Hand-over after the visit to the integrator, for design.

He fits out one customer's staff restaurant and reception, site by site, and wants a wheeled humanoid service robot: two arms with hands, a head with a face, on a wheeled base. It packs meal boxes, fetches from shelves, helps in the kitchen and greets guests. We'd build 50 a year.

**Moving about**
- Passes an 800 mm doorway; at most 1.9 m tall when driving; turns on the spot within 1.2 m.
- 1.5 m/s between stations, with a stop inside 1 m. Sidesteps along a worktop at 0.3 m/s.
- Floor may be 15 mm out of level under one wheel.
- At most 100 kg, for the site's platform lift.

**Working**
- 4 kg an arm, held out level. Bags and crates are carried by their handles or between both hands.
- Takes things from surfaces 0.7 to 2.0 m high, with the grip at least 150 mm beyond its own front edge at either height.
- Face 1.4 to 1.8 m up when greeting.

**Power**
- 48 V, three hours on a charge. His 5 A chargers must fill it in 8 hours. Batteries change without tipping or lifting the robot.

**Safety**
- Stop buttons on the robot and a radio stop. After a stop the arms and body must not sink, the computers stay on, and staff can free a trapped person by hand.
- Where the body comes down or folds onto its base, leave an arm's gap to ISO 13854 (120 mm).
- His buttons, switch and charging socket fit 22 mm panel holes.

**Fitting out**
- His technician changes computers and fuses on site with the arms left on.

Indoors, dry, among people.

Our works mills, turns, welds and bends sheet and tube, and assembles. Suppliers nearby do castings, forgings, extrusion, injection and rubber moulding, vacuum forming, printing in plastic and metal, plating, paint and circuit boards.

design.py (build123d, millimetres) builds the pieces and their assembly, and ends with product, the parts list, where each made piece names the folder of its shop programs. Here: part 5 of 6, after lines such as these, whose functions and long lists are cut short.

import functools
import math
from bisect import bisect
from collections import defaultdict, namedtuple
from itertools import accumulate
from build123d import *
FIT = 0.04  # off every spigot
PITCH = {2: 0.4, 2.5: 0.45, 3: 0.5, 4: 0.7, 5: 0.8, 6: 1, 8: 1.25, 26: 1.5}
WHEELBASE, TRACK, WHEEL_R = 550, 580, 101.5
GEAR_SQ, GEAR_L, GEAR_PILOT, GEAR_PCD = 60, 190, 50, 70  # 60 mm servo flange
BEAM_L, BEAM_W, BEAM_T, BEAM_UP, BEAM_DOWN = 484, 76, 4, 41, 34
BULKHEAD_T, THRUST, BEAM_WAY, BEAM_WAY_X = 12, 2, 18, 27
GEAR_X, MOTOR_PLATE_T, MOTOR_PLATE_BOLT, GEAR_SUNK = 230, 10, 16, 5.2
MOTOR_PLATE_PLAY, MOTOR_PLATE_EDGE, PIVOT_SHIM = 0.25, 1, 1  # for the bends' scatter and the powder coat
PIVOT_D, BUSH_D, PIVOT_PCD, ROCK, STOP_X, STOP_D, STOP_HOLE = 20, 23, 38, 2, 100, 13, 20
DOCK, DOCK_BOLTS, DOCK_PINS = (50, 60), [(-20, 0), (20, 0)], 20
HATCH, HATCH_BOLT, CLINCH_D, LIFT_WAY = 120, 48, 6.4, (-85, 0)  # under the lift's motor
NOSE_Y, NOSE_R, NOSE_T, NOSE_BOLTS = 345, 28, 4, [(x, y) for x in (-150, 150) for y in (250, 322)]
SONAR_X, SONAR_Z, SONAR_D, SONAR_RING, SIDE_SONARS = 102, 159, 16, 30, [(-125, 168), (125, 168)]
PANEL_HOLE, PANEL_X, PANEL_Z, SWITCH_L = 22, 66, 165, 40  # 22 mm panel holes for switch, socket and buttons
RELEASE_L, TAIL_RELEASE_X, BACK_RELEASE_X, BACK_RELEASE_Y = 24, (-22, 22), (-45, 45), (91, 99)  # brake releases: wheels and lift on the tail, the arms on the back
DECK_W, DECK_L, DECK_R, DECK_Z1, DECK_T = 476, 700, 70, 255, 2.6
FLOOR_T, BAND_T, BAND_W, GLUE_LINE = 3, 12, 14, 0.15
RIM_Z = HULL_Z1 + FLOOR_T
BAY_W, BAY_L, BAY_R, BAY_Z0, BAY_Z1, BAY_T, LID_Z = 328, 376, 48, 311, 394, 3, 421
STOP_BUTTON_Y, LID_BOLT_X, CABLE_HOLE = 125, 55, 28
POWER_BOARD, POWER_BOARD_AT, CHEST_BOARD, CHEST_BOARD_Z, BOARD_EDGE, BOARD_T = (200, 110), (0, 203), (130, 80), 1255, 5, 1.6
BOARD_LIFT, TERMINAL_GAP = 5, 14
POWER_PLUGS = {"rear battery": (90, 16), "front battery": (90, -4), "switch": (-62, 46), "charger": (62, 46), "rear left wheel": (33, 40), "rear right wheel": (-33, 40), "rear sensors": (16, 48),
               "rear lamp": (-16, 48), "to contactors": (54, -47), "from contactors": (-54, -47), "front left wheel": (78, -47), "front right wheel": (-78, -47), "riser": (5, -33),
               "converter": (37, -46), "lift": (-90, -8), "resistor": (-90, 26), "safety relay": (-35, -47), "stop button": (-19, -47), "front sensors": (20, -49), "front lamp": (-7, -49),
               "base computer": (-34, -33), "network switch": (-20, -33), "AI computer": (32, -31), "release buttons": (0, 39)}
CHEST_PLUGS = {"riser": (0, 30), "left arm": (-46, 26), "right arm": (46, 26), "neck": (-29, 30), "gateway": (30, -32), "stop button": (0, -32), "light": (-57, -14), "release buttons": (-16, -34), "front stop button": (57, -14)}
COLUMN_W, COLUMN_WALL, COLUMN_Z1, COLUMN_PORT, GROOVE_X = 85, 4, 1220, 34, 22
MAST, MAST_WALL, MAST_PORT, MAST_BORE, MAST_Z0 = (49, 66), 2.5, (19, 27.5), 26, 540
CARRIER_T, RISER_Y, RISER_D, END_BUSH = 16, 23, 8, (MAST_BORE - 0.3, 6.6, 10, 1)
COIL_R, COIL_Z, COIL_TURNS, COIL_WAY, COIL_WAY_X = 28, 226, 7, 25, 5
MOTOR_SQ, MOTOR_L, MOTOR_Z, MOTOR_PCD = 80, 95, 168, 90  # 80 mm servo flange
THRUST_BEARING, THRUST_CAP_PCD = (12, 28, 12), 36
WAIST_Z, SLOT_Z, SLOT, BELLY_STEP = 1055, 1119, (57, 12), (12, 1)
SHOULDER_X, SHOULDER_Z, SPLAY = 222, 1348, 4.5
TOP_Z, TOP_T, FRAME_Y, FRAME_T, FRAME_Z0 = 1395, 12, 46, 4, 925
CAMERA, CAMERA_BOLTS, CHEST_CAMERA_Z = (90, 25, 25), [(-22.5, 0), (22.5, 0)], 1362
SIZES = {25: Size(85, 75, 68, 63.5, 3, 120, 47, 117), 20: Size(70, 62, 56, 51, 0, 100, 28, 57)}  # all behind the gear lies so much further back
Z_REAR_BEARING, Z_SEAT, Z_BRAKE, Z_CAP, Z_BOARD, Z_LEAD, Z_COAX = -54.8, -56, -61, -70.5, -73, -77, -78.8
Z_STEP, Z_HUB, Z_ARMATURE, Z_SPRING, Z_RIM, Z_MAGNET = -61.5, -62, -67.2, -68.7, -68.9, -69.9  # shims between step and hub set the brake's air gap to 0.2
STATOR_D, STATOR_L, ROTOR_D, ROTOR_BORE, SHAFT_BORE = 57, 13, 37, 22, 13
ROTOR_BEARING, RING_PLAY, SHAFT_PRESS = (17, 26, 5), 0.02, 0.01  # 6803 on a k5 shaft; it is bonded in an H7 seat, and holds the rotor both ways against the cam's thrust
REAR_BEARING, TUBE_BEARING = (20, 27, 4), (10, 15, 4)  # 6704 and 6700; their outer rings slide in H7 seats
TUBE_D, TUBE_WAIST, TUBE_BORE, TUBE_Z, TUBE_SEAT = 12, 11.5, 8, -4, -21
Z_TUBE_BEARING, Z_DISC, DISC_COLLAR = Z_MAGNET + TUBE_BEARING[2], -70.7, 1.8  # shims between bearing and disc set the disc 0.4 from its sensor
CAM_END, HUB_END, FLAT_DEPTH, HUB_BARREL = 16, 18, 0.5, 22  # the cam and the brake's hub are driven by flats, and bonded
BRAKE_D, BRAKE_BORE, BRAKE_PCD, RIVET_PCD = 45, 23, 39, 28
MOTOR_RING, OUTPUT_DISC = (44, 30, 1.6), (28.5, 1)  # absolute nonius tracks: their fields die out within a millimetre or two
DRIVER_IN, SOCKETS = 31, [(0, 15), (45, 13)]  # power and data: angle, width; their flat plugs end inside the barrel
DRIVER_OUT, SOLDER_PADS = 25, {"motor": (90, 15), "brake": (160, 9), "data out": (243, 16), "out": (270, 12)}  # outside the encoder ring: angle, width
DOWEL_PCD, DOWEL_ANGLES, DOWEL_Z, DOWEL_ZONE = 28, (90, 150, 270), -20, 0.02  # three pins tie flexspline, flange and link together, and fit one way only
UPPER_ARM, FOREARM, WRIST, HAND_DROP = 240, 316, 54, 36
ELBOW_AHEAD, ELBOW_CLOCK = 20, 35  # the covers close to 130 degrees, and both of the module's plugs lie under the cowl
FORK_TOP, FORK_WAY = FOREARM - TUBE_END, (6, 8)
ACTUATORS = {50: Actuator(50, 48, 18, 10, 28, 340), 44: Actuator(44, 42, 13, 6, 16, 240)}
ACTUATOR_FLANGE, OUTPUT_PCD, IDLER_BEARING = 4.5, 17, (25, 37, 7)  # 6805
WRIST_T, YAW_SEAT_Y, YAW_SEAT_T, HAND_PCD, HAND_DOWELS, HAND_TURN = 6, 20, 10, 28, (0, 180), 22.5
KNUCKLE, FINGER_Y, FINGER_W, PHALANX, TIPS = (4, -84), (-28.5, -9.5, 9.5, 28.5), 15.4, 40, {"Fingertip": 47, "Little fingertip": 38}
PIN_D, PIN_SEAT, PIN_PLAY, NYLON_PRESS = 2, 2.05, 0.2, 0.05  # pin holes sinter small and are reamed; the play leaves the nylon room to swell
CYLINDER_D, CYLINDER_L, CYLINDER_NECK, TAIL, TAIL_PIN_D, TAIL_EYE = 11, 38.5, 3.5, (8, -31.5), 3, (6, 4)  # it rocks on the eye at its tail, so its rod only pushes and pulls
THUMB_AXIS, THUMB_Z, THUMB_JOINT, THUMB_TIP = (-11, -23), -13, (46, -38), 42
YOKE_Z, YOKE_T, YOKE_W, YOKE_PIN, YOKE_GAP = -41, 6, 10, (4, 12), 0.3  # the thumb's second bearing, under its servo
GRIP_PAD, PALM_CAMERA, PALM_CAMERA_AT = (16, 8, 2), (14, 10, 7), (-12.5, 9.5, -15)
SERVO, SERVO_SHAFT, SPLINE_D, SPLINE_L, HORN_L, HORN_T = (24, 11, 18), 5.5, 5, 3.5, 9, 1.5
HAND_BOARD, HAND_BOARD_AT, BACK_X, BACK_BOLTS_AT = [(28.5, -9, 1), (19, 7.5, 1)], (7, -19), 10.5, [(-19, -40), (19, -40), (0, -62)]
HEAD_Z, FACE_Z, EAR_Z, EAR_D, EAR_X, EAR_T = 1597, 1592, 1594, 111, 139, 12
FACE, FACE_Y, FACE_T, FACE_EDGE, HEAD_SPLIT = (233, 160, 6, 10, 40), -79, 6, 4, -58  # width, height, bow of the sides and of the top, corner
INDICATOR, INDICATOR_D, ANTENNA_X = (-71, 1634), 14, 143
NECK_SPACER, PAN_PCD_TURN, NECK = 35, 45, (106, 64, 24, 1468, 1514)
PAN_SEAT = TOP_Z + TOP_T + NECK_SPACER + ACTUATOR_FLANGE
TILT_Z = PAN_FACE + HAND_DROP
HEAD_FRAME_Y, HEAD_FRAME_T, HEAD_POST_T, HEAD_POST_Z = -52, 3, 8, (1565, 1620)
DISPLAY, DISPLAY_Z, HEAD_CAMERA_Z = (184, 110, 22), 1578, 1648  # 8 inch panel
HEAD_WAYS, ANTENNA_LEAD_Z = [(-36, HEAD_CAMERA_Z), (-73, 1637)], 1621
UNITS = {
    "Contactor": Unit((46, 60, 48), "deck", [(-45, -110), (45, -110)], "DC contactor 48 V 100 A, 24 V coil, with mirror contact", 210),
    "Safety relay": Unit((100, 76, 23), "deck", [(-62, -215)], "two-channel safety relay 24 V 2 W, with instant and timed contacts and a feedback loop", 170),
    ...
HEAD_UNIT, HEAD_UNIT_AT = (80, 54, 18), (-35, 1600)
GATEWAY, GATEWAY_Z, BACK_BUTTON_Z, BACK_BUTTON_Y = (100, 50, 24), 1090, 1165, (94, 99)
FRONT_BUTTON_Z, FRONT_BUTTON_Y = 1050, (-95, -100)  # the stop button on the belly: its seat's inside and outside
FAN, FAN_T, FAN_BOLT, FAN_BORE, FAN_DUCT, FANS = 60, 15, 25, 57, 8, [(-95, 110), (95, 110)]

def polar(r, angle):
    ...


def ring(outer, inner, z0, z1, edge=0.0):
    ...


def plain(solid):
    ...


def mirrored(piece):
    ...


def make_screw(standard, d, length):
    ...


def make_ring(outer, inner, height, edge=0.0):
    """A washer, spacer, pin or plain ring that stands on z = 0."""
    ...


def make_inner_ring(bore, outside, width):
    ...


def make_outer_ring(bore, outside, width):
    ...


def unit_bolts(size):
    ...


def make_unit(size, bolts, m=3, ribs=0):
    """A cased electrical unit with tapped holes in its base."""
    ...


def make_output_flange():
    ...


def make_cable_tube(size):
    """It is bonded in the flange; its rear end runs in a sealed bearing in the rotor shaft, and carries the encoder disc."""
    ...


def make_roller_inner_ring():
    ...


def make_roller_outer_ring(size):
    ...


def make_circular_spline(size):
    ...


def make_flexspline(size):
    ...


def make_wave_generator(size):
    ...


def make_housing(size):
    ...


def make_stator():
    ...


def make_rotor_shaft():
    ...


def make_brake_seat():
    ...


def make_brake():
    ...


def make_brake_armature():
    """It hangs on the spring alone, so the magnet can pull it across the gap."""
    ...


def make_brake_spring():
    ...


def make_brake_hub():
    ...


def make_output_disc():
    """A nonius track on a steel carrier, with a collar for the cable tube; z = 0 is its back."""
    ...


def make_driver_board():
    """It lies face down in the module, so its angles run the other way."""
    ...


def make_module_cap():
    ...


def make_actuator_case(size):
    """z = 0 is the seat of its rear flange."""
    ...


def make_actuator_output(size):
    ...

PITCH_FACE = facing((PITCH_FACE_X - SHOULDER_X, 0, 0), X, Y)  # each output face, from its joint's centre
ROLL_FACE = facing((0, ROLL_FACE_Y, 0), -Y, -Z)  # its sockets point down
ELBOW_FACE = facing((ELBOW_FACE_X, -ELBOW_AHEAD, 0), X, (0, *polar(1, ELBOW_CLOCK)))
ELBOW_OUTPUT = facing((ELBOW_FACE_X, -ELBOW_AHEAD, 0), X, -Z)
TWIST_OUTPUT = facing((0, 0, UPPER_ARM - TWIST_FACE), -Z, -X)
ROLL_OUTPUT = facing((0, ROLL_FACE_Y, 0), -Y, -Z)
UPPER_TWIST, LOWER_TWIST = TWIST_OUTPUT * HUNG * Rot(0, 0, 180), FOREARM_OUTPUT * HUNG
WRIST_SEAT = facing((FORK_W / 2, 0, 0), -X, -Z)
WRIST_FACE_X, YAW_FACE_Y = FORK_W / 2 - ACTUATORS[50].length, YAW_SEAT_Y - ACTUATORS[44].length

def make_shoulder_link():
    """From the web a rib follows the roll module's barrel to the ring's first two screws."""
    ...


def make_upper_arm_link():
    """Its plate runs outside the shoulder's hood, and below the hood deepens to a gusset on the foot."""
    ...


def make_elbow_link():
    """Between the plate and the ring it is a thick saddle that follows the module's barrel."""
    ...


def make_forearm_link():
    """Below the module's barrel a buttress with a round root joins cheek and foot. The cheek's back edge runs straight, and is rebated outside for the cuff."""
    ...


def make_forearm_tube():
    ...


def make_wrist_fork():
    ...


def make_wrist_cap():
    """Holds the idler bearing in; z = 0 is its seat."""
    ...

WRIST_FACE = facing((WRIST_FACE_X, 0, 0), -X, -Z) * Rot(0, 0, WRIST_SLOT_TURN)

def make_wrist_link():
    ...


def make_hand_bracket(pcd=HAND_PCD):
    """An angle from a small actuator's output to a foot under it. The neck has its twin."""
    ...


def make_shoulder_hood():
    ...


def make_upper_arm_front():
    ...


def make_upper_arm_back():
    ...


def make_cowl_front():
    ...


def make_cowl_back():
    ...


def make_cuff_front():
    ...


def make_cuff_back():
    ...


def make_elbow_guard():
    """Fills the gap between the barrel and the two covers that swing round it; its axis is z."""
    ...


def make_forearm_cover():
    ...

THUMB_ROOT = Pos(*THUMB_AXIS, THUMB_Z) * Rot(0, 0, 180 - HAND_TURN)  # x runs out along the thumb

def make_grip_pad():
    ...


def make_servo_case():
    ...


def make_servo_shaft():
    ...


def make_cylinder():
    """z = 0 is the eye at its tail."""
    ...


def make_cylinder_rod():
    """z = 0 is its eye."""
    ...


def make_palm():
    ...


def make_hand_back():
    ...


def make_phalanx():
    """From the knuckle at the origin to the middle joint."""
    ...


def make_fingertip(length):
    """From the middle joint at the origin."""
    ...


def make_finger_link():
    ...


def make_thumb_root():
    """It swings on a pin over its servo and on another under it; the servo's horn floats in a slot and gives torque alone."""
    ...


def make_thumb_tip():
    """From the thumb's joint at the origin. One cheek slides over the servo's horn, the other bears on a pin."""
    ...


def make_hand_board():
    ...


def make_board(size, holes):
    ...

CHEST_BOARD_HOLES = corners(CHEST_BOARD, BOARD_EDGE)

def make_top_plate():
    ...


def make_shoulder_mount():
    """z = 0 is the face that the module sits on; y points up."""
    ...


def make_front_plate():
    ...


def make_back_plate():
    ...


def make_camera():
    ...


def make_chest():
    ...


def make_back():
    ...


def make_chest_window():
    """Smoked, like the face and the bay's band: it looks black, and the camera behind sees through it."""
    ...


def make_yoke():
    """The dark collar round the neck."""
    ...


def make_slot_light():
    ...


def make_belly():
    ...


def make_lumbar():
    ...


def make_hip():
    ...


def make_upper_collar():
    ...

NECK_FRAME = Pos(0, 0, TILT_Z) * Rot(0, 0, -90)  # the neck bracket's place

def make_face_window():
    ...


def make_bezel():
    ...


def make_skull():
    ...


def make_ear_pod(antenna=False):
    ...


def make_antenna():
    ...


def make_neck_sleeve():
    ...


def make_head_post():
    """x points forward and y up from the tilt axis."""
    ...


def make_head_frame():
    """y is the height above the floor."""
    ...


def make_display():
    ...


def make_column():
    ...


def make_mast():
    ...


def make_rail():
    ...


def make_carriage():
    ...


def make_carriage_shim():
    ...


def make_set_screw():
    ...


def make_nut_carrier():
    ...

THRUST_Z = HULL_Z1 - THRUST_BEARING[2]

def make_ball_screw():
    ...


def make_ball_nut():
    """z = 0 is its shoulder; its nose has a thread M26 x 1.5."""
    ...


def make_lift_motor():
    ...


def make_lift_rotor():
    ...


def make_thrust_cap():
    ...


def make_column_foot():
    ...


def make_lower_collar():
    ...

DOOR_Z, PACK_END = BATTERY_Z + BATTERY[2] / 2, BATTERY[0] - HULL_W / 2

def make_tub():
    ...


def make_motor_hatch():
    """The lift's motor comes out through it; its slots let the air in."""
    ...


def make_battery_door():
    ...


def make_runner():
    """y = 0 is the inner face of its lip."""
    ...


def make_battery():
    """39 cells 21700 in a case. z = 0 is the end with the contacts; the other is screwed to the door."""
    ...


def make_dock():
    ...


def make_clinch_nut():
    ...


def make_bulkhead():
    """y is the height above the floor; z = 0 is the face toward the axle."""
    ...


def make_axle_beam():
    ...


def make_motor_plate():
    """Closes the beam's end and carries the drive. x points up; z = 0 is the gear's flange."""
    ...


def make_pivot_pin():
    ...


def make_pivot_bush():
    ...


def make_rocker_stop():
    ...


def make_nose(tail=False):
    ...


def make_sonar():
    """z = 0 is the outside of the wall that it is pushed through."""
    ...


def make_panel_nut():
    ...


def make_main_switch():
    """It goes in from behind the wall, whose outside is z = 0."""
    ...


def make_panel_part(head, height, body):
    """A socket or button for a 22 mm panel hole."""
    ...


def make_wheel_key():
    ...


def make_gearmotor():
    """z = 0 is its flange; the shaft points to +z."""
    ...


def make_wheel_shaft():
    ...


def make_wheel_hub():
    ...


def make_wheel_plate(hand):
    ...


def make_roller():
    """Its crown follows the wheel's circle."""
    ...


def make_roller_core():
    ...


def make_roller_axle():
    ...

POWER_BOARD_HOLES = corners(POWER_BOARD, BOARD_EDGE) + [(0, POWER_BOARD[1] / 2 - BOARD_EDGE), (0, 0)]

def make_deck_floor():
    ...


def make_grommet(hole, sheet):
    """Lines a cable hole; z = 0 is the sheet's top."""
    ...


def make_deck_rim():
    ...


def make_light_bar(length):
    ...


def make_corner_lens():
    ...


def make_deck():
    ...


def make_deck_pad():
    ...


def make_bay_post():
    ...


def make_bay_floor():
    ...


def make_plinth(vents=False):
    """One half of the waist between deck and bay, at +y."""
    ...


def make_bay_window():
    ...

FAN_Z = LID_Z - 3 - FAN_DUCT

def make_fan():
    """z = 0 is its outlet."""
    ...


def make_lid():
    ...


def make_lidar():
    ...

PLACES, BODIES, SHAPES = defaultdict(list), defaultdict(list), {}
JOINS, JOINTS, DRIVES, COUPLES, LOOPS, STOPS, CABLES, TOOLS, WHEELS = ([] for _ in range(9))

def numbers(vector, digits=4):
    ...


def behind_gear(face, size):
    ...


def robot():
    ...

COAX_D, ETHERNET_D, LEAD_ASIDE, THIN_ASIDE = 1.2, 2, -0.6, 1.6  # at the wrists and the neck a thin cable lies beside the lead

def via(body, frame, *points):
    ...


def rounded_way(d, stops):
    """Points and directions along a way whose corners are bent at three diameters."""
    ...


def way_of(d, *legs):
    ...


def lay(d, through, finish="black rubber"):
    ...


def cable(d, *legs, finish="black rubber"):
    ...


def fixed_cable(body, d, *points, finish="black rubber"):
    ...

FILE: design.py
def from_driver(body, face):
    """The lead to the next joint is soldered to the board and dives into the cable tube, as loose cores that take the twist."""
    return via(body, face * Rot(0, 0, SOLDER_PADS["out"][0]), (DRIVER_OUT, 0, -77.9), (-1.2, 0, -77.9))


def to_driver(body, face, outside):
    return via(body, face, (outside, 0, Z_LEAD), (DRIVER_IN, 0, Z_LEAD))


def past_driver(body, face):
    """The camera's coax is not cut at the board: it passes over it into the cable tube."""
    return way_of(COAX_D, via(body, face, (DRIVER_IN, 0, Z_COAX), (0, 0, Z_COAX), (0, 0, Z_BOARD)))[:-1]


def out_of_tube(body, output, height):
    return via(body, output, (0, 0, -50), (-1.9, 0, -25), (-1.9, 0, height))


def arm_leads(side, centre, link, limb, at_hand):
    shoulder, upper, elbow, forearm, wrist, palm = (f"{side} {part}" for part in ("shoulder", "upper arm", "elbow link", "forearm root", "forearm", "wrist"))
    at_elbow = limb * Pos(0, 0, -UPPER_ARM)
    at_wrist, pitch, roll, bend = at_elbow * Pos(0, 0, -FOREARM), behind_gear(link * PITCH_FACE, 25), behind_gear(centre * ROLL_FACE, 25), at_elbow * ELBOW_FACE
    twist, lower_twist, s = at_elbow * UPPER_TWIST, at_elbow * LOWER_TWIST, 1 if side == "left" else -1
    cable(4, chest_plug(f"{side} arm", 15), to_driver("torso", pitch, 71.6))
    leads = [
        cable(4, from_driver("torso", pitch), via(shoulder, pitch, (0, 0, -50)), via(shoulder, centre, (-47.5 * s, 0, 0), (-47.5 * s, 32, 0), (-30 * s, 34, -39)), to_driver(shoulder, roll, 48)),
        cable(4, from_driver(shoulder, roll), out_of_tube(upper, limb * ROLL_OUTPUT, 4.6), via(upper, limb, (0, -42.6, -48), (0, -24, -68)), via(upper, twist, (45, 0, -106)), to_driver(upper, twist, 45)),
        cable(4, from_driver(upper, twist), out_of_tube(elbow, at_elbow * TWIST_OUTPUT, 9.2), to_driver(elbow, bend, 44)),
        cable(4, from_driver(elbow, bend), out_of_tube(forearm, at_elbow * ELBOW_OUTPUT, 4.4), via(forearm, at_elbow, (41.9, -ELBOW_AHEAD, -32)), to_driver(forearm, lower_twist, 46)),
        cable(4, from_driver(forearm, lower_twist), via(wrist, lower_twist, (0, 0, -50), (0, 0, 40)), via(wrist, at_wrist, (*FORK_WAY, 90), (*FORK_WAY, 23.7))),
    ]
    cable(3, via(wrist, at_wrist * WRIST_SEAT, (-2.3, LEAD_ASIDE, 8)), via(palm, at_wrist * WRIST_FACE, (-2.3, LEAD_ASIDE, 2.3), (39.7, LEAD_ASIDE, 2.3)))
    # The coax runs in one length from the gateway to the wrist camera; between the modules it lies in their leads' sleeves
    x, back, at_yaw = (pitch * Pos(0, 0, Z_COAX)).position.X, FRAME_Y + FRAME_T + GATEWAY[2] / 2, at_wrist * Pos(0, 0, -WRIST)
    coax = way_of(COAX_D, via("torso", Pos(), (42 * s, back, GATEWAY_Z + GATEWAY[1] / 2), (42 * s, back, 1140), (x, 58, 1190), (x, 58, SHOULDER_Z), (x, 0, SHOULDER_Z)))[:-1]
    for (body, face), lead in zip((("torso", pitch), (shoulder, roll), (upper, twist), (elbow, bend), (forearm, lower_twist)), leads):
        coax += past_driver(body, face) + lead[3:-2]
    into_pitch, into_yaw = ACTUATORS[50].way, YAW_SEAT_Y - ACTUATORS[44].way
    coax += way_of(COAX_D, via(wrist, at_wrist, (*FORK_WAY, 70), (*FORK_WAY, 30)), via(wrist, at_wrist * WRIST_SEAT, (-28.5, 0, into_pitch + 1), (0, THIN_ASIDE, into_pitch + 1)),
                   via(palm, at_wrist * WRIST_FACE, (0, THIN_ASIDE, 2.3), (28, THIN_ASIDE, 2.3), (29, THIN_ASIDE, -5.5)), via(palm, at_yaw, (0, into_yaw, 27), (THIN_ASIDE, into_yaw, 2.2)), round_bracket(f"{side} hand", at_yaw, THIN_ASIDE),
                   [(f"{side} hand", at_hand(Pos(*p)).position) for p in ((-1, 0.8, PALM_CAMERA_AT[2]), (-1, *PALM_CAMERA_AT[1:]), PALM_CAMERA_AT)])
    lay(COAX_D, coax, "blue plastic")


def round_bracket(body, frame, aside):
    """From a small actuator's bore down its bracket to the hole in the foot."""
    return via(body, frame, (aside, YAW_FACE_Y - 3, 2.2), (aside, YAW_FACE_Y - 3, -25.5), (aside, 2, -25.5))


def hand_leads(side, wrist, at):
    body, board_x, board_z = f"{side} hand", *HAND_BOARD_AT
    mine = lambda *points: [(body, at(Pos(*p)).position) for p in points]
    cable(3, via(f"{side} wrist", wrist, (LEAD_ASIDE, YAW_SEAT_Y - 8, 2.2)), round_bracket(body, wrist, LEAD_ASIDE), mine((-1.5, 2, -4), (-2.5, 0, board_z), (board_x, 0, board_z)))
    for y in FINGER_Y:
        cable(1.2, mine((board_x + BOARD_T, y / 2, -21), (13, y / 2, -21), *[(11.8, y * 0.84, -22)] * (abs(y) > 20), (11.8, y * 0.87, TAIL[1] - CYLINDER_NECK)))
    for beside in (-0.65, 0.65):  # out and return; to the thumb they leave the swing servo past the middle of the swing, so they slacken as it swings
        y = 4 + beside
        cable(1.2, mine((board_x, beside - 9, -22), (THUMB_AXIS[0] + SERVO[1] / 2, beside - 9, -22)))
        cable(1.2, [(body, at(THUMB_ROOT * Pos(1.8, y + 1.8, -2.5)).position)], [(f"{side} thumb root", at(THUMB_ROOT * Pos(THUMB_JOINT[0] - k, y, THUMB_JOINT[1] + k)).position) for k in (35.5, 13)])


def chest_plug(name, height):
    x, z = CHEST_PLUGS[name]
    return via("torso", Pos(-x, FRAME_Y + FRAME_T + BOARD_LIFT + BOARD_T, CHEST_BOARD_Z + z), (0, 0, 0), (0, height + 13, 0))


def power_plug(name, z, beside=0):
    x, y = (a + b for a, b in zip(POWER_PLUGS[name], POWER_BOARD_AT))
    return (x + beside, y, RIM_Z + BOARD_LIFT + BOARD_T), (x + beside, y, z)


def coil():
    """Quarter turns of the coiled cable in the column."""
    count = 4 * COIL_TURNS + 1
    rise = (MAST_Z0 - CARRIER_T - 42 - COIL_Z) / (count + 1)
    return [("base" if 2 * k < count else "torso", Vector(*polar(COIL_R, -90 * k), COIL_Z + rise * k), Vector(*polar(COIL_R * math.pi / 2, -90 * k - 90), rise).normalized()) for k in range(count + 2)]


def heavy(*points):
    """Two single wires of 4 mm2, side by side."""
    way_along = [Vector(p) for p in points]
    ends = {0: (way_along[1] - way_along[0]).normalized(), len(points) - 1: (way_along[-1] - way_along[-2]).normalized()}
    for aside in (Vector(1.6, 1.6, 1.6), Vector(-1.6, -1.6, -1.6)):
        cable(4.4, [("base", p + aside - (ends[k] * aside.dot(ends[k]) if k in ends else Vector())) for k, p in enumerate(way_along)], finish="orange plastic")

def base_leads():
    wire = functools.partial(fixed_cable, "base")
    thick, stop, data = (functools.partial(wire, finish=f"{colour} plastic") for colour in ("orange", "yellow", "blue"))
    for name, y, z in (("rear battery", 92, 226), ("front battery", -92, 236)):
        heavy(*power_plug(name, z), (154, power_plug(name, z)[0][1], z), (154, y, z), (154, y, DOOR_Z + DOCK[0] / 2))
    for name, x, length in (("switch", -PANEL_X, SWITCH_L), ("charger", PANEL_X, 24)):
        for k in (-1, 1):
            thick(4.4, *power_plug(name, 220, k * TERMINAL_GAP / 2), (x + 3 * k, 282, 220), (x + 3 * k, 282, PANEL_Z), (x + 3 * k, NOSE_Y - length, PANEL_Z))
    thick(5.6, *power_plug("to contactors", 218), (54, -80, 218))
    thick(5.6, (22, -110, 220), (-22, -110, 220))
    thick(5.6, *power_plug("from contactors", 218), (-54, -80, 218))
    # Precharge: from the link between the contactors through the relay's contact and the resistor to the drives' side
    thick(3, (-22, -118, 214), (0, -118, 214), (0, -150, 214), (-62, -150, 214))
    thick(3, (-88, -145, 197), (-88, -114, 197))
    thick(3, (-78, -100, 198), (-68, -100, 198))
    for s, side in ((1, "left"), (-1, "right")):
        motor = lambda y: ((s * 24, y, WHEEL_R), (s * (GEAR_X - GEAR_L), y, WHEEL_R))
        wire(5, *power_plug(f"front {side} wheel", 214), (s * 130, 156, 214), (s * 130, -WHEELBASE / 2, 214), (s * 24, -WHEELBASE / 2, 214), *motor(-WHEELBASE / 2))
        cable(5, via("base", Pos(), *power_plug(f"rear {side} wheel", 214), (s * 24, WHEELBASE / 2, 214)), via("rear axle", Pos(), *motor(WHEELBASE / 2)))
        for y, z in SIDE_SONARS:
            end = math.copysign(1, y)
            wire(3, (s * 146, y, z), (s * 136, y, z), (s * 136, end * 219, z), (s * 99, end * 219, SONAR_Z), (s * 99, end * (NOSE_Y - 24), SONAR_Z))
    for end in (-1, 1):
        half = [(104, end * (NOSE_Y - 24), SONAR_Z + 4), (104, end * 299, SONAR_Z + 4), (84, end * 299, 179)]
        wire(3, *half, *((-x, y, z) for x, y, z in half[::-1]))
    wire(3, *power_plug("rear sensors", 208), (16, 266, 208), (33, 288, 208), (33, 288, 154), (104, 294, 154), (104, NOSE_Y - 24, 154))
    wire(3, *power_plug("front sensors", 210), (20, 140, 210), (76, 100, 200), (122, 60, 200), (122, -288, 200), (33, -288, 200), (33, -288, 154), (104, -294, 154), (104, 24 - NOSE_Y, 154))
    wire(6, *power_plug("lift", 226), (LIFT_WAY[0], 100, 226), (*LIFT_WAY, 226), (*LIFT_WAY, 110), (-39.6, 0, 110))
    wire(4, *power_plug("resistor", 214), (-165, 229, 214), (-165, 110, 200), (-165, 75, 200))
    wire(5, *power_plug("converter", 240), (82, 110, 240), (82, -215, 240), (82, -215, 219))
    wire(2, *power_plug("rear lamp", 207), (-16, DECK_L / 2 - BAND_W - 2, 207))
    wire(2, *power_plug("front lamp", 204), (-7, 136, 204), (-72, 90, 196), (-120, 60, 196), (-120, -300, 196), (-120, -315, 206), (-120, BAND_W + 2 - DECK_L / 2, 206))
    stop(5, *power_plug("safety relay", 244), (-35, 120, 244), (-70, 60, 244), (-70, -200, 244), (-70, -200, 212))
    stop(4, (0, STOP_BUTTON_Y, LID_Z - 42), (0, STOP_BUTTON_Y, 365), (-64, 96, 365), (-64, 96, 262), (-19, 130, 240), *power_plug("stop button", 240)[::-1])
    stop(3, (-142, -200, 204), (-112, -200, 204))  # radio receiver to safety relay
    # Coils: the safety relay's two timed channels feed the first contactor and the precharge relay, and that relay's late contact the second contactor
    wire(3, (-20, -177, 196), (-20, -152, 196), (45, -152, 196), (45, -140, 196))
    wire(3, (-76, -177, 198), (-76, -171, 198))
    wire(3, (-62, -160, 200), (-45, -160, 200), (-45, -140, 200))
    # Feedback loop: from the safety relay through the mirror contacts of both contactors and of the precharge relay, and back
    stop(2, (-16, -177, 206), (-16, -162, 206), (56, -162, 206), (56, -140, 206))
    stop(2, (22, -130, 200), (-22, -130, 200))
    stop(2, (-65, -140, 206), (-65, -145, 206))
    stop(2, (-92, -171, 206), (-92, -177, 206))
    for x in TAIL_RELEASE_X:
        data(2, *power_plug("release buttons", 213, math.copysign(1.5, x)), (x, 284, 213), (x, 284, PANEL_Z), (x, NOSE_Y - RELEASE_L, PANEL_Z))
    wire(4, *power_plug("AI computer", 250), (90, 90, 250), (90, 90, 335), (90, 55, 335))
    wire(5, *power_plug("base computer", 252), (-94, 90, 252), (-94, 90, 335), (-94, 58, 335))
    wire(3, *power_plug("network switch", 248), (-20, 110, 248), (-62, 60, 248), (-62, -90, 248), (-62, -90, 322), (-30, -90, 322), (-30, -75, 322))
    for (x, y), end in zip(FANS, (58, 55)):  # each computer runs the fan above it
        wire(2, (x, y - FAN / 2, FAN_Z - 8), (x, 68, FAN_Z - 8), (x, 68, 348), (x, end, 348))
    data(3, (0, -75, 326), (0, -120, 326))  # lidars
    data(3, (-16, -75, 345), (-16, -104, 345), (-16, -104, 372), (-54, -70, 372), (-54, 80, 372), (-54, 80, 324), (-15, 100, 324), (-15, 120, 324))
    for s, end in ((1, -55), (-1, -58)):  # computers
        data(4, (s * 32, -75, 345), (s * 32, -104, 345), (s * 76, -104, 345), (s * 76, end, 345))
    data(4, (COIL_WAY_X + 4, 150, COIL_Z + 6), (22, 120, 232), (64, 70, 246), (64, -90, 246), (64, -90, 334), (40, -116, 334), (16, -104, 334), (16, -75, 334))  # the Ethernet pairs branch off the riser here
    below = rounded_way(RISER_D, via("base", Pos(), *power_plug("riser", COIL_Z), (COIL_WAY_X, 90, COIL_Z), (0, 50, COIL_Z), (COIL_R - 4, 16, COIL_Z)))
    above = rounded_way(RISER_D, via("torso", Pos(), (0, RISER_Y, MAST_Z0 - CARRIER_T - 4), (0, RISER_Y, 1426), (0, 73, 1426), (0, 73, 1385), (0, 82, 1345)) + chest_plug("riser", 12.4)[::-1])
    lay(RISER_D, below + coil() + above)


def upper_leads():
    torso, in_head = functools.partial(via, "torso", Pos()), functools.partial(fixed_cable, "head")
    cable(4, chest_plug("neck", 2), torso((12, 62, 1424), (10, 0, 1424), (10, 0, PAN_SEAT - ACTUATOR_FLANGE)))
    back, top = FRAME_Y + FRAME_T + GATEWAY[2] / 2, GATEWAY_Z + GATEWAY[1] / 2  # of the gateway's sockets
    cable(3, torso((GATEWAY[0] / 2, back, GATEWAY_Z), (88, back, GATEWAY_Z + 10), (88, back, 1300), (57, 66.6, 1335), (57, 66.6, CHEST_CAMERA_Z), (57, -62, CHEST_CAMERA_Z), (CAMERA[0] / 2, -62, CHEST_CAMERA_Z)), finish="blue plastic")
    cable(5, chest_plug("gateway", 9), torso((-30, back, 1160), (-30, back, top)))
    cable(4, torso((4, 82, 1320), (24, 82, 1280), (30, 80, 1200), (30, back, 1150), (30, back, top)), finish="blue plastic")  # the Ethernet pairs branch off the riser here
    cable(4, chest_plug("stop button", 2), torso((0, 71.6, BACK_BUTTON_Z + PANEL_HOLE / 2)), finish="yellow plastic")
    cable(4, chest_plug("front stop button", 3), torso((-62, 72.6, 1300), (-55, 60, 1336), (-55, -62, 1336), (-55, -70, FRONT_BUTTON_Z), (-PANEL_HOLE / 2, -70, FRONT_BUTTON_Z)), finish="yellow plastic")
    cable(2, chest_plug("light", 3), torso((62, 72.6, 1300), (55, 60, 1336), (55, -62, 1336), (55, -70, SLOT_Z), (20, -70, SLOT_Z), (20, -90, SLOT_Z)))
    for x in BACK_RELEASE_X:
        cable(2, chest_plug("release buttons", -4), torso((x, 65.6, BACK_BUTTON_Z + 20), (x, 65.6, BACK_BUTTON_Z), (x, BACK_RELEASE_Y[1] - RELEASE_L, BACK_BUTTON_Z)), finish="blue plastic")
    aside, into_pan, into_tilt = LEAD_ASIDE - 0.4, PAN_SEAT + ACTUATORS[44].way, YAW_SEAT_Y - ACTUATORS[44].way
    cable(3, via("head", NECK_FRAME, (aside, YAW_SEAT_Y - 8, 2.2)), round_bracket("neck", NECK_FRAME, aside), via("torso", NECK_FRAME, (aside, 2, -HAND_DROP - ACTUATORS[44].length + 8)))
    behind = torso((-16, back, top), (-16, back, 1135), (-78, back, 1150), (-78, 66, 1310), (-45, 60, 1390), (-45, 58, 1425), (-45, 0, into_pan), (1, -THIN_ASIDE, into_pan))
    back = HEAD_FRAME_Y + HEAD_FRAME_T + HEAD_UNIT[2]  # of the head computer
    cable(ETHERNET_D, behind, round_bracket("neck", NECK_FRAME, THIN_ASIDE)[::-1], via("head", NECK_FRAME, (THIN_ASIDE, into_tilt, -0.5), (0, into_tilt, 36)),
          via("head", Pos(), (-12, 0, 1577), (-12, back, 1577)), finish="blue plastic")  # in one length from the gateway through both bores to the head computer
    top = HEAD_UNIT_AT[1] + HEAD_UNIT[1] / 2
    in_head(3, (0, 0, TILT_Z + ACTUATORS[44].d / 2), (0, 0, 1585), (0, back, 1585))
    in_head(4, (-8, back, 1610), (-8, -10, 1610), (45, -10, 1610), (45, HEAD_FRAME_Y, 1610))  # display
    in_head(3, (-36, back, 1620), (-36, -15, 1620), (-36, -15, HEAD_CAMERA_Z), (-36, HEAD_FRAME_Y, HEAD_CAMERA_Z), finish="blue plastic")
    in_head(1.5, (-5, -47, top), (-5, -47, HEAD_CAMERA_Z - 1))  # microphone
    in_head(1.2, (-68, -40, top), (-68, -40, 1637), (-73, -46, 1637), (-73, FACE_Y + 2, 1637))  # indicator
    in_head(2, (-60, back, EAR_Z), (-60, 0, EAR_Z), (10 - EAR_X, 0, EAR_Z))  # speakers
    in_head(2, (-22, back, 1600), (-22, 10, 1600), (EAR_X - 10, 10, 1600))
    in_head(1.2, (-52, back, ANTENNA_LEAD_Z), (-52, 0, ANTENNA_LEAD_Z), (ANTENNA_X, 0, ANTENNA_LEAD_Z), (ANTENNA_X, 0, EAR_Z + EAR_D / 2 - 8))


ALU, STRONG_ALU, ALU_SHEET, EXTRUDED, STEEL, STEEL_SHEET = "aluminium 6061-T6", "aluminium 7075-T6", "aluminium 5052-H32", "aluminium 6063-T6", "steel C45", "mild steel S235"
WHITE, GREY, SLATE, CHARCOAL, BLACK = "#f1f1f1 paint", "#bcbabf paint", "#39393b paint", "#242424 paint", "#141414 paint"
ANODISED, DYED, GLOSS, RED_LENS = "#1c1c1e anodised", "#1a1a1a plastic", "#0e0e0e plastic", "#f4485a plastic"
GEARMOTOR = "servo wheel gearmotor 48 V 200 W, planetary 15:1, output on taper roller bearings for 1500 N and 70 N m, with driver, encoder, 0.32 N m brake, and inputs for quick stop and brake release"
LIFT_MOTOR = "hollow shaft servo motor 48 V 400 W, 2.55 N m at 1500 rpm, with driver, encoder, brake, and inputs for quick stop and brake release; its windings are shorted when it is dead"
GUIDE = "miniature profile rail guide 12 wide, lightly preloaded, 5.1 kN a carriage"
MOTOR = "frameless servo motor 57 x 13, 48 V 160 W, 0.6 N m"
BRAKE = "permanent-magnet brake 24 V 4 W, 0.7 N m, with sprung armature and hub, closed without current"
GEAR_SET = {size: f"flat strain wave reducer set size {size}, {s.ratio}:1, H7 holes placed to {DOWEL_ZONE}" for size, s in SIZES.items()}
OUTPUT_BEARING = {size: f"sealed crossed roller output bearing 20 x {s.d} x 9, drilled for the flat reducer, H7 holes placed to {DOWEL_ZONE}" for size, s in SIZES.items()}
ACTUATOR = {size: f"hollow servo actuator {size} mm, 48 V 40 W, 100:1, with driver, encoder, brake, and inputs for quick stop and brake release" for size in ACTUATORS}
CYLINDER, THUMB_SERVO = "micro linear servo actuator 8 V 3 W, 10 mm, 110 N, with an eye at each end", "micro servo 8 V 3 W, 0.5 N m"
SCREWS = {"Screw": "ISO4762", "Button": "ISO7380", "Countersunk": "ISO10642", "Tapping": "TAPPING"}


def made(material, finish):
    return {"material": material, "finish": finish}


def printed(finish):
    return made("PA12", finish)


def bought(what, finish, grams, material=None, threads=()):
    return {"bought": what, "finish": finish, "grams": grams, "threads": list(threads)} | ({"material": material} if material else {})


def electric(name, finish):
    return bought(UNITS[name].what, finish, UNITS[name].grams)


def cased(name, ribs=0):
    return make_unit(UNITS[name].size, unit_bolts(UNITS[name].size), ribs=ribs)


def thread(male, d, pitch, z0, z1):
    return {"male": male, "d": d, "pitch": pitch, "from": [0, 0, z0], "to": [0, 0, z1]}


PANEL_THREAD = [thread(True, PANEL_HOLE, 1, -24, 0)]


def placed(name, shape):
    SHAPES[name] = shape
    return [place * shape for place in PLACES[name]]


def described(name, facts):
    """A piece's entry, with its folder and its tapped holes."""
    holes = [{"male": False, "d": b.d, "pitch": PITCH[b.d], "from": numbers(b.at), "to": numbers(Vector(b.at) + Vector(b.way) * b.tap)} for b in SHAPES[name].bores if b.tap]
    facts = facts | {"threads": facts.get("threads", []) + holes} | ({} if "bought" in facts else {"folder": name.lower().replace(" ", "_").replace("-", "_")})
    return {key: value for key, value in facts.items() if value}


DOWELED = ["Output flange", "Shoulder link", "Upper arm link", "Elbow link", "Forearm link", "Forearm tube"]


def dowel_places(name):
    """Any module fits any link, so the dowel holes of flange and links are placed closely to the pilot."""
    holes = [b for b in SHAPES[name].bores if b.ream and b.d == 4]
    return {"general": "ISO 2768-mK", "features": [{"at": numbers(Vector(b.at) + Vector(b.way) * b.depth / 2), "size": "H7", "position": DOWEL_ZONE} for b in holes]}


def show(*poses):
    state, steps = {d["joint"]: 0 for d in DRIVES if "wheel" not in d["joint"]}, []
    for seconds, moves in poses:
        state = state | {name.replace("_", " "): value for name, value in moves.items()}
        steps.append({"move": state, "seconds": seconds})
    return steps


def pose(seconds, **moves):
    return seconds, moves


def both(**moves):
    return {f"{side}_{name}": value for side in ("left", "right") for name, value in moves.items()}


def grip(stroke):
    return both(index=stroke, middle=stroke, ring=stroke, little=stroke, thumb_bend=3 * stroke)


if __name__ == "__main__":
    order = robot()
    assembly = Compound(children=[
        *placed("Tub", make_tub()),  # Tub
        *placed("Bulkhead", make_bulkhead()),  # Bulkhead
        *placed("Axle beam", make_axle_beam()),  # Axle beam
        *placed("Motor plate", make_motor_plate()),  # Motor plate
        *placed("Pivot pin", make_pivot_pin()),  # Pivot pin
        *placed("Pivot bush", make_pivot_bush()),  # Pivot bush
        *placed("Pivot shim", make_ring(28, PIVOT_D, PIVOT_SHIM)),  # Pivot shim
        *placed("Pivot washer", make_ring(30, 8.4, 3)),  # Pivot washer
        *placed("Rocker stop", make_rocker_stop()),  # Rocker stop
        *placed("Wheel gearmotor", make_gearmotor()),  # Wheel gearmotor
        *placed("Wheel shaft", make_wheel_shaft()),  # Wheel shaft
        *placed("Wheel key", make_wheel_key()),  # Wheel key
        *placed("Wheel hub", make_wheel_hub()),  # Wheel hub
        *placed("Hub washer", make_ring(24, 6.4, 3)),  # Hub washer
        *placed("Right-hand wheel plate", make_wheel_plate(1)),  # Right-hand wheel plate
        *placed("Left-hand wheel plate", make_wheel_plate(-1)),  # Left-hand wheel plate
        *placed("Roller", make_roller()),  # Roller
        *placed("Roller core", make_roller_core()),  # Roller core
        *placed("Roller axle", make_roller_axle()),  # Roller axle
        *placed("Clinch nut", make_clinch_nut()),  # Clinch nut
        *placed("Motor hatch", make_motor_hatch()),  # Motor hatch
        *placed("Battery door", make_battery_door()),  # Battery door
        *placed("Battery runner", make_runner()),  # Battery runner
        *placed("Battery dock", make_dock()),  # Battery dock
        *placed("Battery", make_battery()),  # Battery
        *placed("Column foot", make_column_foot()),  # Column foot
        *placed("Column", make_column()),  # Column
        *placed("Column grommet", make_grommet(COIL_WAY, COLUMN_WALL)),  # Column grommet
        *placed("Mast", make_mast()),  # Mast
        *placed("Rail", make_rail()),  # Rail
        *placed("Carriage", make_carriage()),  # Carriage
        *placed("Carriage shim", make_carriage_shim()),  # Carriage shim
        *placed("Nut carrier", make_nut_carrier()),  # Nut carrier
        *placed("Ball screw", make_ball_screw()),  # Ball screw
        *placed("Ball nut", make_ball_nut()),  # Ball nut
        *placed("Set screw", make_set_screw()),  # Set screw
        *placed("Screw end stop", make_ring(*END_BUSH)),  # Screw end stop
        *placed("Lock nut", make_ring(18, 12, 5, 0.5)),  # Lock nut
        *placed("Thrust bearing outer ring", make_outer_ring(*THRUST_BEARING)),  # Thrust bearing outer ring
        *placed("Thrust bearing inner ring", make_inner_ring(*THRUST_BEARING)),  # Thrust bearing inner ring
        *placed("Thrust cap", make_thrust_cap()),  # Thrust cap
        *placed("Lift motor", make_lift_motor()),  # Lift motor
        *placed("Lift motor shaft", make_lift_rotor()),  # Lift motor shaft
        *placed("Nose", make_nose()),  # Nose
        *placed("Tail", make_nose(tail=True)),  # Tail
        *placed("Ultrasonic sensor", make_sonar()),  # Ultrasonic sensor
        *placed("Sensor ring", make_ring(SONAR_RING, SONAR_D + 2.4, 3)),  # Sensor ring
        *placed("Main switch", make_main_switch()),  # Main switch
        *placed("Charge socket", make_panel_part(20, 10, 24)),  # Charge socket
        *placed("Stop button", make_panel_part(40, 28, 42)),  # Stop button
        *placed("Release button", make_panel_part(20, 8, RELEASE_L)),  # Release button
        *placed("Panel nut", make_panel_nut()),  # Panel nut
        *placed("Deck floor", make_deck_floor()),  # Deck floor
        *placed("Power board", make_board(POWER_BOARD, POWER_BOARD_HOLES)),  # Power board
        *placed("Board spacer", make_ring(6, 3.2, BOARD_LIFT)),  # Board spacer
        *placed("Contactor", cased("Contactor")),  # Contactor
        *placed("Safety relay", cased("Safety relay")),  # Safety relay
        *placed("Converter", cased("Converter", 8)),  # Converter
        *placed("Brake resistor", cased("Brake resistor", 3)),  # Brake resistor
        *placed("Precharge resistor", cased("Precharge resistor")),  # Precharge resistor
        *placed("Precharge relay", cased("Precharge relay")),  # Precharge relay
        *placed("Stop receiver", cased("Stop receiver")),  # Stop receiver
        *placed("Deck rim", make_deck_rim()),  # Deck rim
        *placed("Light bar", make_light_bar(DECK_W - 2 * DECK_R)),  # Light bar
        *placed("Side bar", make_light_bar(DECK_L - 2 * DECK_R)),  # Side bar
        *placed("Corner lens", make_corner_lens()),  # Corner lens
        *placed("Beam grommet", make_grommet(BEAM_WAY, BEAM_T)),  # Beam grommet
        *placed("Floor grommet", make_grommet(CABLE_HOLE, FLOOR_T)),  # Floor grommet
        *placed("LED strip", make_unit((330, 2, 10), [])),  # LED strip
        *placed("Deck", make_deck()),  # Deck
        *placed("Deck pad", make_deck_pad()),  # Deck pad
        *placed("Bay post", make_bay_post()),  # Bay post
        *placed("Bay floor", make_bay_floor()),  # Bay floor
        *placed("AI computer", cased("AI computer", 12)),  # AI computer
        *placed("Base computer", cased("Base computer", 10)),  # Base computer
        *placed("Network switch", cased("Network switch")),  # Network switch
        *placed("Lidar", make_lidar()),  # Lidar
        *placed("Front plinth", make_plinth()),  # Front plinth
        *placed("Rear plinth", make_plinth(vents=True)),  # Rear plinth
        *placed("Bay window", make_bay_window()),  # Bay window
        *placed("Lid", make_lid()),  # Lid
        *placed("Fan", make_fan()),  # Fan
        *placed("Lower collar", make_lower_collar()),  # Lower collar
        *placed("Upper collar", make_upper_collar()),  # Upper collar
        *placed("Top plate", make_top_plate()),  # Top plate
        *placed("Shoulder mount", make_shoulder_mount()),  # Shoulder mount
        *placed("Front plate", make_front_plate()),  # Front plate
        *placed("Back plate", make_back_plate()),  # Back plate
        *placed("Chest board", make_board(CHEST_BOARD, CHEST_BOARD_HOLES)),  # Chest board
        *placed("Gateway", make_unit(GATEWAY, unit_bolts(GATEWAY), ribs=9)),  # Gateway
        *placed("Depth camera", make_camera()),  # Depth camera
        *placed("Hip", make_hip()),  # Hip
        *placed("Belly", make_belly()),  # Belly
        *placed("Slot light", make_slot_light()),  # Slot light
        *placed("Chest", make_chest()),  # Chest
        *placed("Chest window", make_chest_window()),  # Chest window
        *placed("Lumbar", make_lumbar()),  # Lumbar
        *placed("Back", make_back()),  # Back
        *placed("Yoke", make_yoke()),  # Yoke
        *placed("Neck spacer", make_ring(6, 3.2, NECK_SPACER)),  # Neck spacer
        *placed("Neck bracket", make_hand_bracket(OUTPUT_PCD)),  # Neck bracket
        *placed("Neck sleeve", make_neck_sleeve()),  # Neck sleeve
        *placed("Head post", make_head_post()),  # Head post
        *placed("Head frame", make_head_frame()),  # Head frame
        *placed("Frame bush", make_ring(6.3, 4, HEAD_FRAME_T, 0.3)),  # Frame bush
        *placed("Head computer", make_unit(HEAD_UNIT, [(-30, 0), (30, 0)], ribs=7)),  # Head computer
        *placed("Microphone", make_unit((32, 10, 4), [])),  # Microphone
        *placed("Display", make_display()),  # Display
        *placed("Bezel", make_bezel()),  # Bezel
        *placed("Face window", make_face_window()),  # Face window
        *placed("Indicator", make_ring(INDICATOR_D - 0.1, 0, 8.4, 0.6)),  # Indicator
        *placed("Skull", make_skull()),  # Skull
        *placed("Speaker", make_ring(43.8, 0, 10, 1)),  # Speaker
        *placed("Left ear pod", make_ear_pod(antenna=True)),  # Left ear pod
        *placed("Right ear pod", make_ear_pod()),  # Right ear pod
        *placed("Antenna", make_antenna()),  # Antenna
        *placed("Housing 25", make_housing(25)),  # Housing 25
        *placed("Housing 20", make_housing(20)),  # Housing 20
        *placed("Lip seal", make_ring(23.1, 17, 3, 0.3)),  # Lip seal
        *placed("Rotor bearing outer ring", make_outer_ring(*ROTOR_BEARING)),  # Rotor bearing outer ring
        *placed("Rotor bearing inner ring", make_inner_ring(*ROTOR_BEARING)),  # Rotor bearing inner ring
        *placed("Rear bearing outer ring", make_outer_ring(*REAR_BEARING)),  # Rear bearing outer ring
        *placed("Rear bearing inner ring", make_inner_ring(*REAR_BEARING)),  # Rear bearing inner ring
        *placed("Tube bearing outer ring", make_outer_ring(*TUBE_BEARING)),  # Tube bearing outer ring
        *placed("Tube bearing inner ring", make_inner_ring(*TUBE_BEARING)),  # Tube bearing inner ring
        *placed("Wave washer", make_ring(REAR_BEARING[1] - 0.2, BRAKE_BORE, 0.5)),  # Wave washer
        *placed("Hub shim", make_ring(HUB_BARREL, HUB_END, Z_STEP - Z_HUB)),  # Hub shim
        *placed("Disc shim", make_ring(TUBE_WAIST, TUBE_BEARING[0] + FIT, Z_MAGNET - Z_DISC)),  # Disc shim
        *placed("Stator", make_stator()),  # Stator
        *placed("Magnet rotor", make_ring(ROTOR_D, ROTOR_BORE, 11, 0.3)),  # Magnet rotor
        *placed("Rotor shaft", make_rotor_shaft()),  # Rotor shaft
        *placed("Brake seat", make_brake_seat()),  # Brake seat
        *placed("Brake", make_brake()),  # Brake
        *placed("Brake armature", make_brake_armature()),  # Brake armature
        *placed("Brake spring", make_brake_spring()),  # Brake spring
        *placed("Brake hub", make_brake_hub()),  # Brake hub
        *placed("Motor encoder ring", make_ring(*MOTOR_RING)),  # Motor encoder ring
        *placed("Output encoder disc", make_output_disc()),  # Output encoder disc
        *placed("Wave generator 25", make_wave_generator(25)),  # Wave generator 25
        *placed("Circular spline 25", make_circular_spline(25)),  # Circular spline 25
        *placed("Flexspline 25", make_flexspline(25)),  # Flexspline 25
        *placed("Wave generator 20", make_wave_generator(20)),  # Wave generator 20
        *placed("Circular spline 20", make_circular_spline(20)),  # Circular spline 20
        *placed("Flexspline 20", make_flexspline(20)),  # Flexspline 20
        *placed("Output bearing outer ring 25", make_roller_outer_ring(25)),  # Output bearing outer ring 25
        *placed("Output bearing inner ring 25", make_roller_inner_ring()),  # Output bearing inner ring 25
        *placed("Output bearing outer ring 20", make_roller_outer_ring(20)),  # Output bearing outer ring 20
        *placed("Output bearing inner ring 20", make_roller_inner_ring()),  # Output bearing inner ring 20
        *placed("Output flange", make_output_flange()),  # Output flange
        *placed("Cable tube 25", make_cable_tube(25)),  # Cable tube 25
        *placed("Cable tube 20", make_cable_tube(20)),  # Cable tube 20
        *placed("Driver board", make_driver_board()),  # Driver board
        *placed("Module cap", make_module_cap()),  # Module cap
        *placed("Shoulder link", make_shoulder_link()),  # Shoulder link
        *placed("Upper arm link", make_upper_arm_link()),  # Upper arm link
        *placed("Elbow link", make_elbow_link()),  # Elbow link
        *placed("Forearm link", make_forearm_link()),  # Forearm link
        *placed("Forearm tube", make_forearm_tube()),  # Forearm tube
        *placed("Wrist fork", make_wrist_fork()),  # Wrist fork
        *placed("Wrist cap", make_wrist_cap()),  # Wrist cap
        *placed("Wrist link", make_wrist_link()),  # Wrist link
        *placed("Idler bearing outer ring", make_outer_ring(*IDLER_BEARING)),  # Idler bearing outer ring
        *placed("Idler bearing inner ring", make_inner_ring(*IDLER_BEARING)),  # Idler bearing inner ring
        *placed("Actuator 50 case", make_actuator_case(50)),  # Actuator 50 case
        *placed("Actuator 50 output", make_actuator_output(50)),  # Actuator 50 output
        *placed("Actuator 44 case", make_actuator_case(44)),  # Actuator 44 case
        *placed("Actuator 44 output", make_actuator_output(44)),  # Actuator 44 output
        *placed("Hand bracket", make_hand_bracket()),  # Hand bracket
        *placed("Bracket bush", make_ring(10.3, 8.6, WRIST_T, 0.3)),  # Bracket bush
        *placed("Wrist camera", make_unit(PALM_CAMERA, [])),  # Wrist camera
        *placed("Left shoulder hood", hood := make_shoulder_hood()),  # Left shoulder hood
        *placed("Right shoulder hood", mirrored(hood)),  # Right shoulder hood
        *placed("Left upper arm front", arm_front := make_upper_arm_front()),  # Left upper arm front
        *placed("Right upper arm front", mirrored(arm_front)),  # Right upper arm front
        *placed("Left upper arm back", arm_back := make_upper_arm_back()),  # Left upper arm back
        *placed("Right upper arm back", mirrored(arm_back)),  # Right upper arm back
        *placed("Cowl front", make_cowl_front()),  # Cowl front
        *placed("Cowl back", make_cowl_back()),  # Cowl back
        *placed("Elbow guard", make_elbow_guard()),  # Elbow guard
        *placed("Cuff front", make_cuff_front()),  # Cuff front
        *placed("Cuff back", make_cuff_back()),  # Cuff back
        *placed("Forearm cover", make_forearm_cover()),  # Forearm cover
        *placed("Left palm", palm := make_palm()),  # Left palm
        *placed("Right palm", mirrored(palm)),  # Right palm
        *placed("Left hand back", hand_back := make_hand_back()),  # Left hand back
        *placed("Right hand back", mirrored(hand_back)),  # Right hand back
        *placed("Left thumb root", thumb_root := make_thumb_root()),  # Left thumb root
        *placed("Right thumb root", mirrored(thumb_root)),  # Right thumb root
        *placed("Left thumb tip", thumb_tip := make_thumb_tip()),  # Left thumb tip
        *placed("Right thumb tip", mirrored(thumb_tip)),  # Right thumb tip
        *placed("Phalanx", make_phalanx()),  # Phalanx
        *placed("Fingertip", make_fingertip(TIPS["Fingertip"])),  # Fingertip
        *placed("Little fingertip", make_fingertip(TIPS["Little fingertip"])),  # Little fingertip
        *placed("Finger link", make_finger_link()),  # Finger link
        *placed("Grip pad", make_grip_pad()),  # Grip pad
        *placed("Finger cylinder", make_cylinder()),  # Finger cylinder
        *placed("Finger rod", make_cylinder_rod()),  # Finger rod
        *placed("Thumb servo", make_servo_case()),  # Thumb servo
        *placed("Thumb servo shaft", make_servo_shaft()),  # Thumb servo shaft
        *placed("Hand board", make_hand_board()),  # Hand board
        *placed("Knuckle pin", make_ring(PIN_D, 0, 78, 0.2)),  # Knuckle pin
        *placed("Tail pin", make_ring(TAIL_PIN_D, 0, 78, 0.3)),  # Tail pin
        *placed("Pin 2x8", make_ring(PIN_D, 0, 8, 0.2)),  # Pin 2x8
        *placed("Pin 2x14", make_ring(PIN_D, 0, 14, 0.2)),  # Pin 2x14
        *placed("Pin 3x10", make_ring(3, 0, 10, 0.3)),  # Pin 3x10
        *placed("Pin 4x12", make_ring(YOKE_PIN[0], 0, YOKE_PIN[1], 0.4)),  # Pin 4x12
        *placed("Pin 4x24", make_ring(4, 0, 24, 0.4)),  # Pin 4x24
        *placed("Roller 3x6", make_ring(3, 0, 6, 0.2)),  # Roller 3x6
        *placed("Roller 6x6", make_ring(6, 0, 6, 0.3)),  # Roller 6x6
        *placed("Insert M3", plain(ring(4, 3, -5, 0))),  # Insert M3
        *placed("Button M3x6", make_screw("ISO7380", 3, 6)),  # Button M3x6
        *placed("Button M3x8", make_screw("ISO7380", 3, 8)),  # Button M3x8
        *placed("Button M3x10", make_screw("ISO7380", 3, 10)),  # Button M3x10
        *placed("Button M3x12", make_screw("ISO7380", 3, 12)),  # Button M3x12

        *placed("Button M4x8", make_screw("ISO7380", 4, 8)),  # Button M4x8
        *placed("Button M4x10", make_screw("ISO7380", 4, 10)),  # Button M4x10
        *placed("Button M4x12", make_screw("ISO7380", 4, 12)),  # Button M4x12
        *placed("Button M5x8", make_screw("ISO7380", 5, 8)),  # Button M5x8
        *placed("Button M5x10", make_screw("ISO7380", 5, 10)),  # Button M5x10
        *placed("Button M5x12", make_screw("ISO7380", 5, 12)),  # Button M5x12
        *placed("Button M5x16", make_screw("ISO7380", 5, 16)),  # Button M5x16
        *placed("Button M6x12", make_screw("ISO7380", 6, 12)),  # Button M6x12
        *placed("Button M8x16", make_screw("ISO7380", 8, 16)),  # Button M8x16
        *placed("Countersunk M3x8", make_screw("ISO10642", 3, 8)),  # Countersunk M3x8
        *placed("Countersunk M3x35", make_screw("ISO10642", 3, 35)),  # Countersunk M3x35
        *placed("Screw M2x6", make_screw("ISO4762", 2, 6)),  # Screw M2x6
        *placed("Screw M2.5x8", make_screw("ISO4762", 2.5, 8)),  # Screw M2.5x8
        *placed("Screw M3x10", make_screw("ISO4762", 3, 10)),  # Screw M3x10
        *placed("Screw M3x16", make_screw("ISO4762", 3, 16)),  # Screw M3x16
        *placed("Screw M3x25", make_screw("ISO4762", 3, 25)),  # Screw M3x25
        *placed("Screw M3x30", make_screw("ISO4762", 3, 30)),  # Screw M3x30
        *placed("Screw M3x35", make_screw("ISO4762", 3, 35)),  # Screw M3x35
        *placed("Screw M3x40", make_screw("ISO4762", 3, 40)),  # Screw M3x40
        *placed("Screw M3x45", make_screw("ISO4762", 3, 45)),  # Screw M3x45
        *placed("Screw M4x10", make_screw("ISO4762", 4, 10)),  # Screw M4x10
        *placed("Screw M4x12", make_screw("ISO4762", 4, 12)),  # Screw M4x12
        *placed("Screw M4x16", make_screw("ISO4762", 4, 16)),  # Screw M4x16
        *placed("Screw M4x30", make_screw("ISO4762", 4, 30)),  # Screw M4x30
        *placed("Screw M5x12", make_screw("ISO4762", 5, 12)),  # Screw M5x12
        *placed("Screw M5x16", make_screw("ISO4762", 5, 16)),  # Screw M5x16
        *placed("Screw M6x16", make_screw("ISO4762", 6, 16)),  # Screw M6x16
        *placed("Screw M6x20", make_screw("ISO4762", 6, 20)),  # Screw M6x20
        *placed("Screw M6x25", make_screw("ISO4762", 6, 25)),  # Screw M6x25
        *placed("Screw M6x30", make_screw("ISO4762", 6, 30)),  # Screw M6x30
        *placed("Screw M8x16", make_screw("ISO4762", 8, 16)),  # Screw M8x16
        *placed("Screw M8x30", make_screw("ISO4762", 8, 30)),  # Screw M8x30
        *placed("Tapping 2.2x9.5", make_screw("TAPPING", 2.2, 9.5)),  # Tapping 2.2x9.5
        *placed("Tapping 2.9x9.5", make_screw("TAPPING", 2.9, 9.5)),  # Tapping 2.9x9.5
        *placed("Tapping 2.9x13", make_screw("TAPPING", 2.9, 13)),  # Tapping 2.9x13
        *placed("Tapping 2.9x22", make_screw("TAPPING", 2.9, 22)),  # Tapping 2.9x22
    ])
    pieces = {
        "Tub": made(STEEL_SHEET, BLACK),
        "Bulkhead": made(ALU, ANODISED),
        "Axle beam": made(STEEL_SHEET, BLACK),
        "Motor plate": made(ALU, ANODISED),
        "Pivot pin": made(STEEL, "steel"),
        "Pivot bush": bought("flanged polymer bush 20 x 23 x 11.5", "dark grey plastic", 3, "acetal (POM)"),
        "Pivot shim": bought("shim rings DIN 988 20 x 28, 0.3 to 1.7 in all", "steel", 2),
        "Pivot washer": bought("washer DIN 6340 8.4 x 30 x 3", "zinc steel", 15),
        "Rocker stop": made(STEEL, "steel"),
        "Wheel gearmotor": bought(GEARMOTOR, BLACK, 2100),
        "Wheel shaft": bought(GEARMOTOR, "blackened steel", 180),
        "Wheel key": bought("parallel key DIN 6885 5 x 5 x 32", "steel", 6),
        "Wheel hub": made(ALU, ANODISED),
        "Hub washer": bought("washer 6.4 x 24 x 3", "blackened steel", 10),
        "Right-hand wheel plate": made(STEEL_SHEET, BLACK),
        "Left-hand wheel plate": made(STEEL_SHEET, BLACK),
        "Roller": made("rubber NR", "black rubber"),
        "Roller core": made("PA6", "black plastic"),
        "Roller axle": made("stainless steel 303", "steel"),
        "Clinch nut": {"bought": "CLINCH M5"},
        "Motor hatch": made(STEEL_SHEET, BLACK),
        "Battery door": made(STEEL_SHEET, BLACK),
        "Battery runner": made("acetal (POM)", "black plastic"),
        "Battery dock": bought("floating blind-mate battery connector 60 V 60 A, with guide pins", "black plastic", 70, "PA6"),
        "Battery": bought("slide-in lithium battery pack 48 V 15 Ah with protection and thermistor", "#27405c plastic", 3700),
        "Column foot": made(ALU, "aluminium"),
        "Column": made(EXTRUDED, ANODISED),
        "Column grommet": bought("open grommet for a 25 hole", "black rubber", 0.6, "rubber NBR"),
        "Mast": made(EXTRUDED, "aluminium"),
        "Rail": bought(GUIDE, "steel", 1240),
        "Carriage": bought(GUIDE, "steel", 100),
        "Carriage shim": made("stainless steel 304", "steel"),
        "Nut carrier": made(ALU, "aluminium"),
        "Ball screw": bought("ball screw 16 x 10", "steel", 960, threads=[thread(True, 12, 1, MOTOR_Z, THRUST_Z)]),
        "Ball nut": bought("ball screw 16 x 10", "steel", 220, threads=[thread(True, 26, 1.5, 0, 16)]),
        "Set screw": {"bought": "ISO4026 M4x10"},
        "Screw end stop": made("acetal (POM)", "white plastic"),
        "Lock nut": bought("bearing lock nut M12 x 1", "steel", 6, threads=[thread(False, 12, 1, 0, 5)]),
        "Thrust bearing outer ring": bought("double-row angular contact bearing 3001", "steel", 22),
        "Thrust bearing inner ring": bought("double-row angular contact bearing 3001", "steel", 10),
        "Thrust cap": made(STEEL_SHEET, "zinc steel"),
        "Lift motor": bought(LIFT_MOTOR, BLACK, 2320),
        "Lift motor shaft": bought(LIFT_MOTOR, "steel", 80),
        "Nose": printed(CHARCOAL),
        "Tail": printed(CHARCOAL),
        "Ultrasonic sensor": bought("ultrasonic sensor 24 V 0.3 W", "black plastic", 14, "ABS"),
        "Sensor ring": made("acrylic", "white plastic"),
        "Main switch": bought("battery switch 60 V 100 A, 22 mm", "black plastic", 60, "PA6", [thread(True, PANEL_HOLE, 1, -NOSE_T, 6)]),
        "Charge socket": bought("charging socket 60 V 15 A, 22 mm", "steel", 35, None, PANEL_THREAD),
        "Stop button": bought("emergency stop button, two contacts, 22 mm", "#c0281e plastic", 50, "PA6", PANEL_THREAD),
        "Release button": bought("momentary push button 24 V 3 A, 22 mm", "#27405c plastic", 15, "PA6", PANEL_THREAD),
        "Panel nut": bought("panel nut M22 x 1", "steel", 7, threads=[thread(False, PANEL_HOLE, 1, -4, 0)]),
        "Deck floor": made(ALU_SHEET, WHITE),
        "Power board": made("FR4", "green plastic"),
        "Board spacer": bought("spacer 3.2 x 6 x 5", "white plastic", 0.2, "PA6"),
        "Contactor": electric("Contactor", "black plastic"),
        "Safety relay": electric("Safety relay", "yellow plastic"),
        "Converter": electric("Converter", "aluminium"),
        "Brake resistor": electric("Brake resistor", "aluminium"),
        "Precharge resistor": electric("Precharge resistor", "aluminium"),
        "Precharge relay": electric("Precharge relay", "yellow plastic"),
        "Stop receiver": electric("Stop receiver", "yellow plastic"),
        "Deck rim": made("ABS", "white plastic"),
        "Light bar": made("acrylic", "#fff4f4 plastic"),
        "Side bar": made("acrylic", RED_LENS),
        "Corner lens": made("acrylic", RED_LENS),
        "Beam grommet": bought("open grommet for an 18 hole", "black rubber", 0.4, "rubber NBR"),
        "Floor grommet": bought("open grommet for a 28 hole", "black rubber", 0.6, "rubber NBR"),
        "LED strip": bought("LED strip 24 V 4 W", "white plastic", 9, "PVC"),
        "Deck": made("ABS", "white plastic"),
        "Deck pad": made("rubber EPDM", "#c9c9cc plastic"),
        "Bay post": made(ALU, "aluminium"),
        "Bay floor": made(ALU_SHEET, "aluminium"),
        "AI computer": electric("AI computer", "grey paint"),
        "Base computer": electric("Base computer", BLACK),
        "Network switch": electric("Network switch", "#27405c paint"),
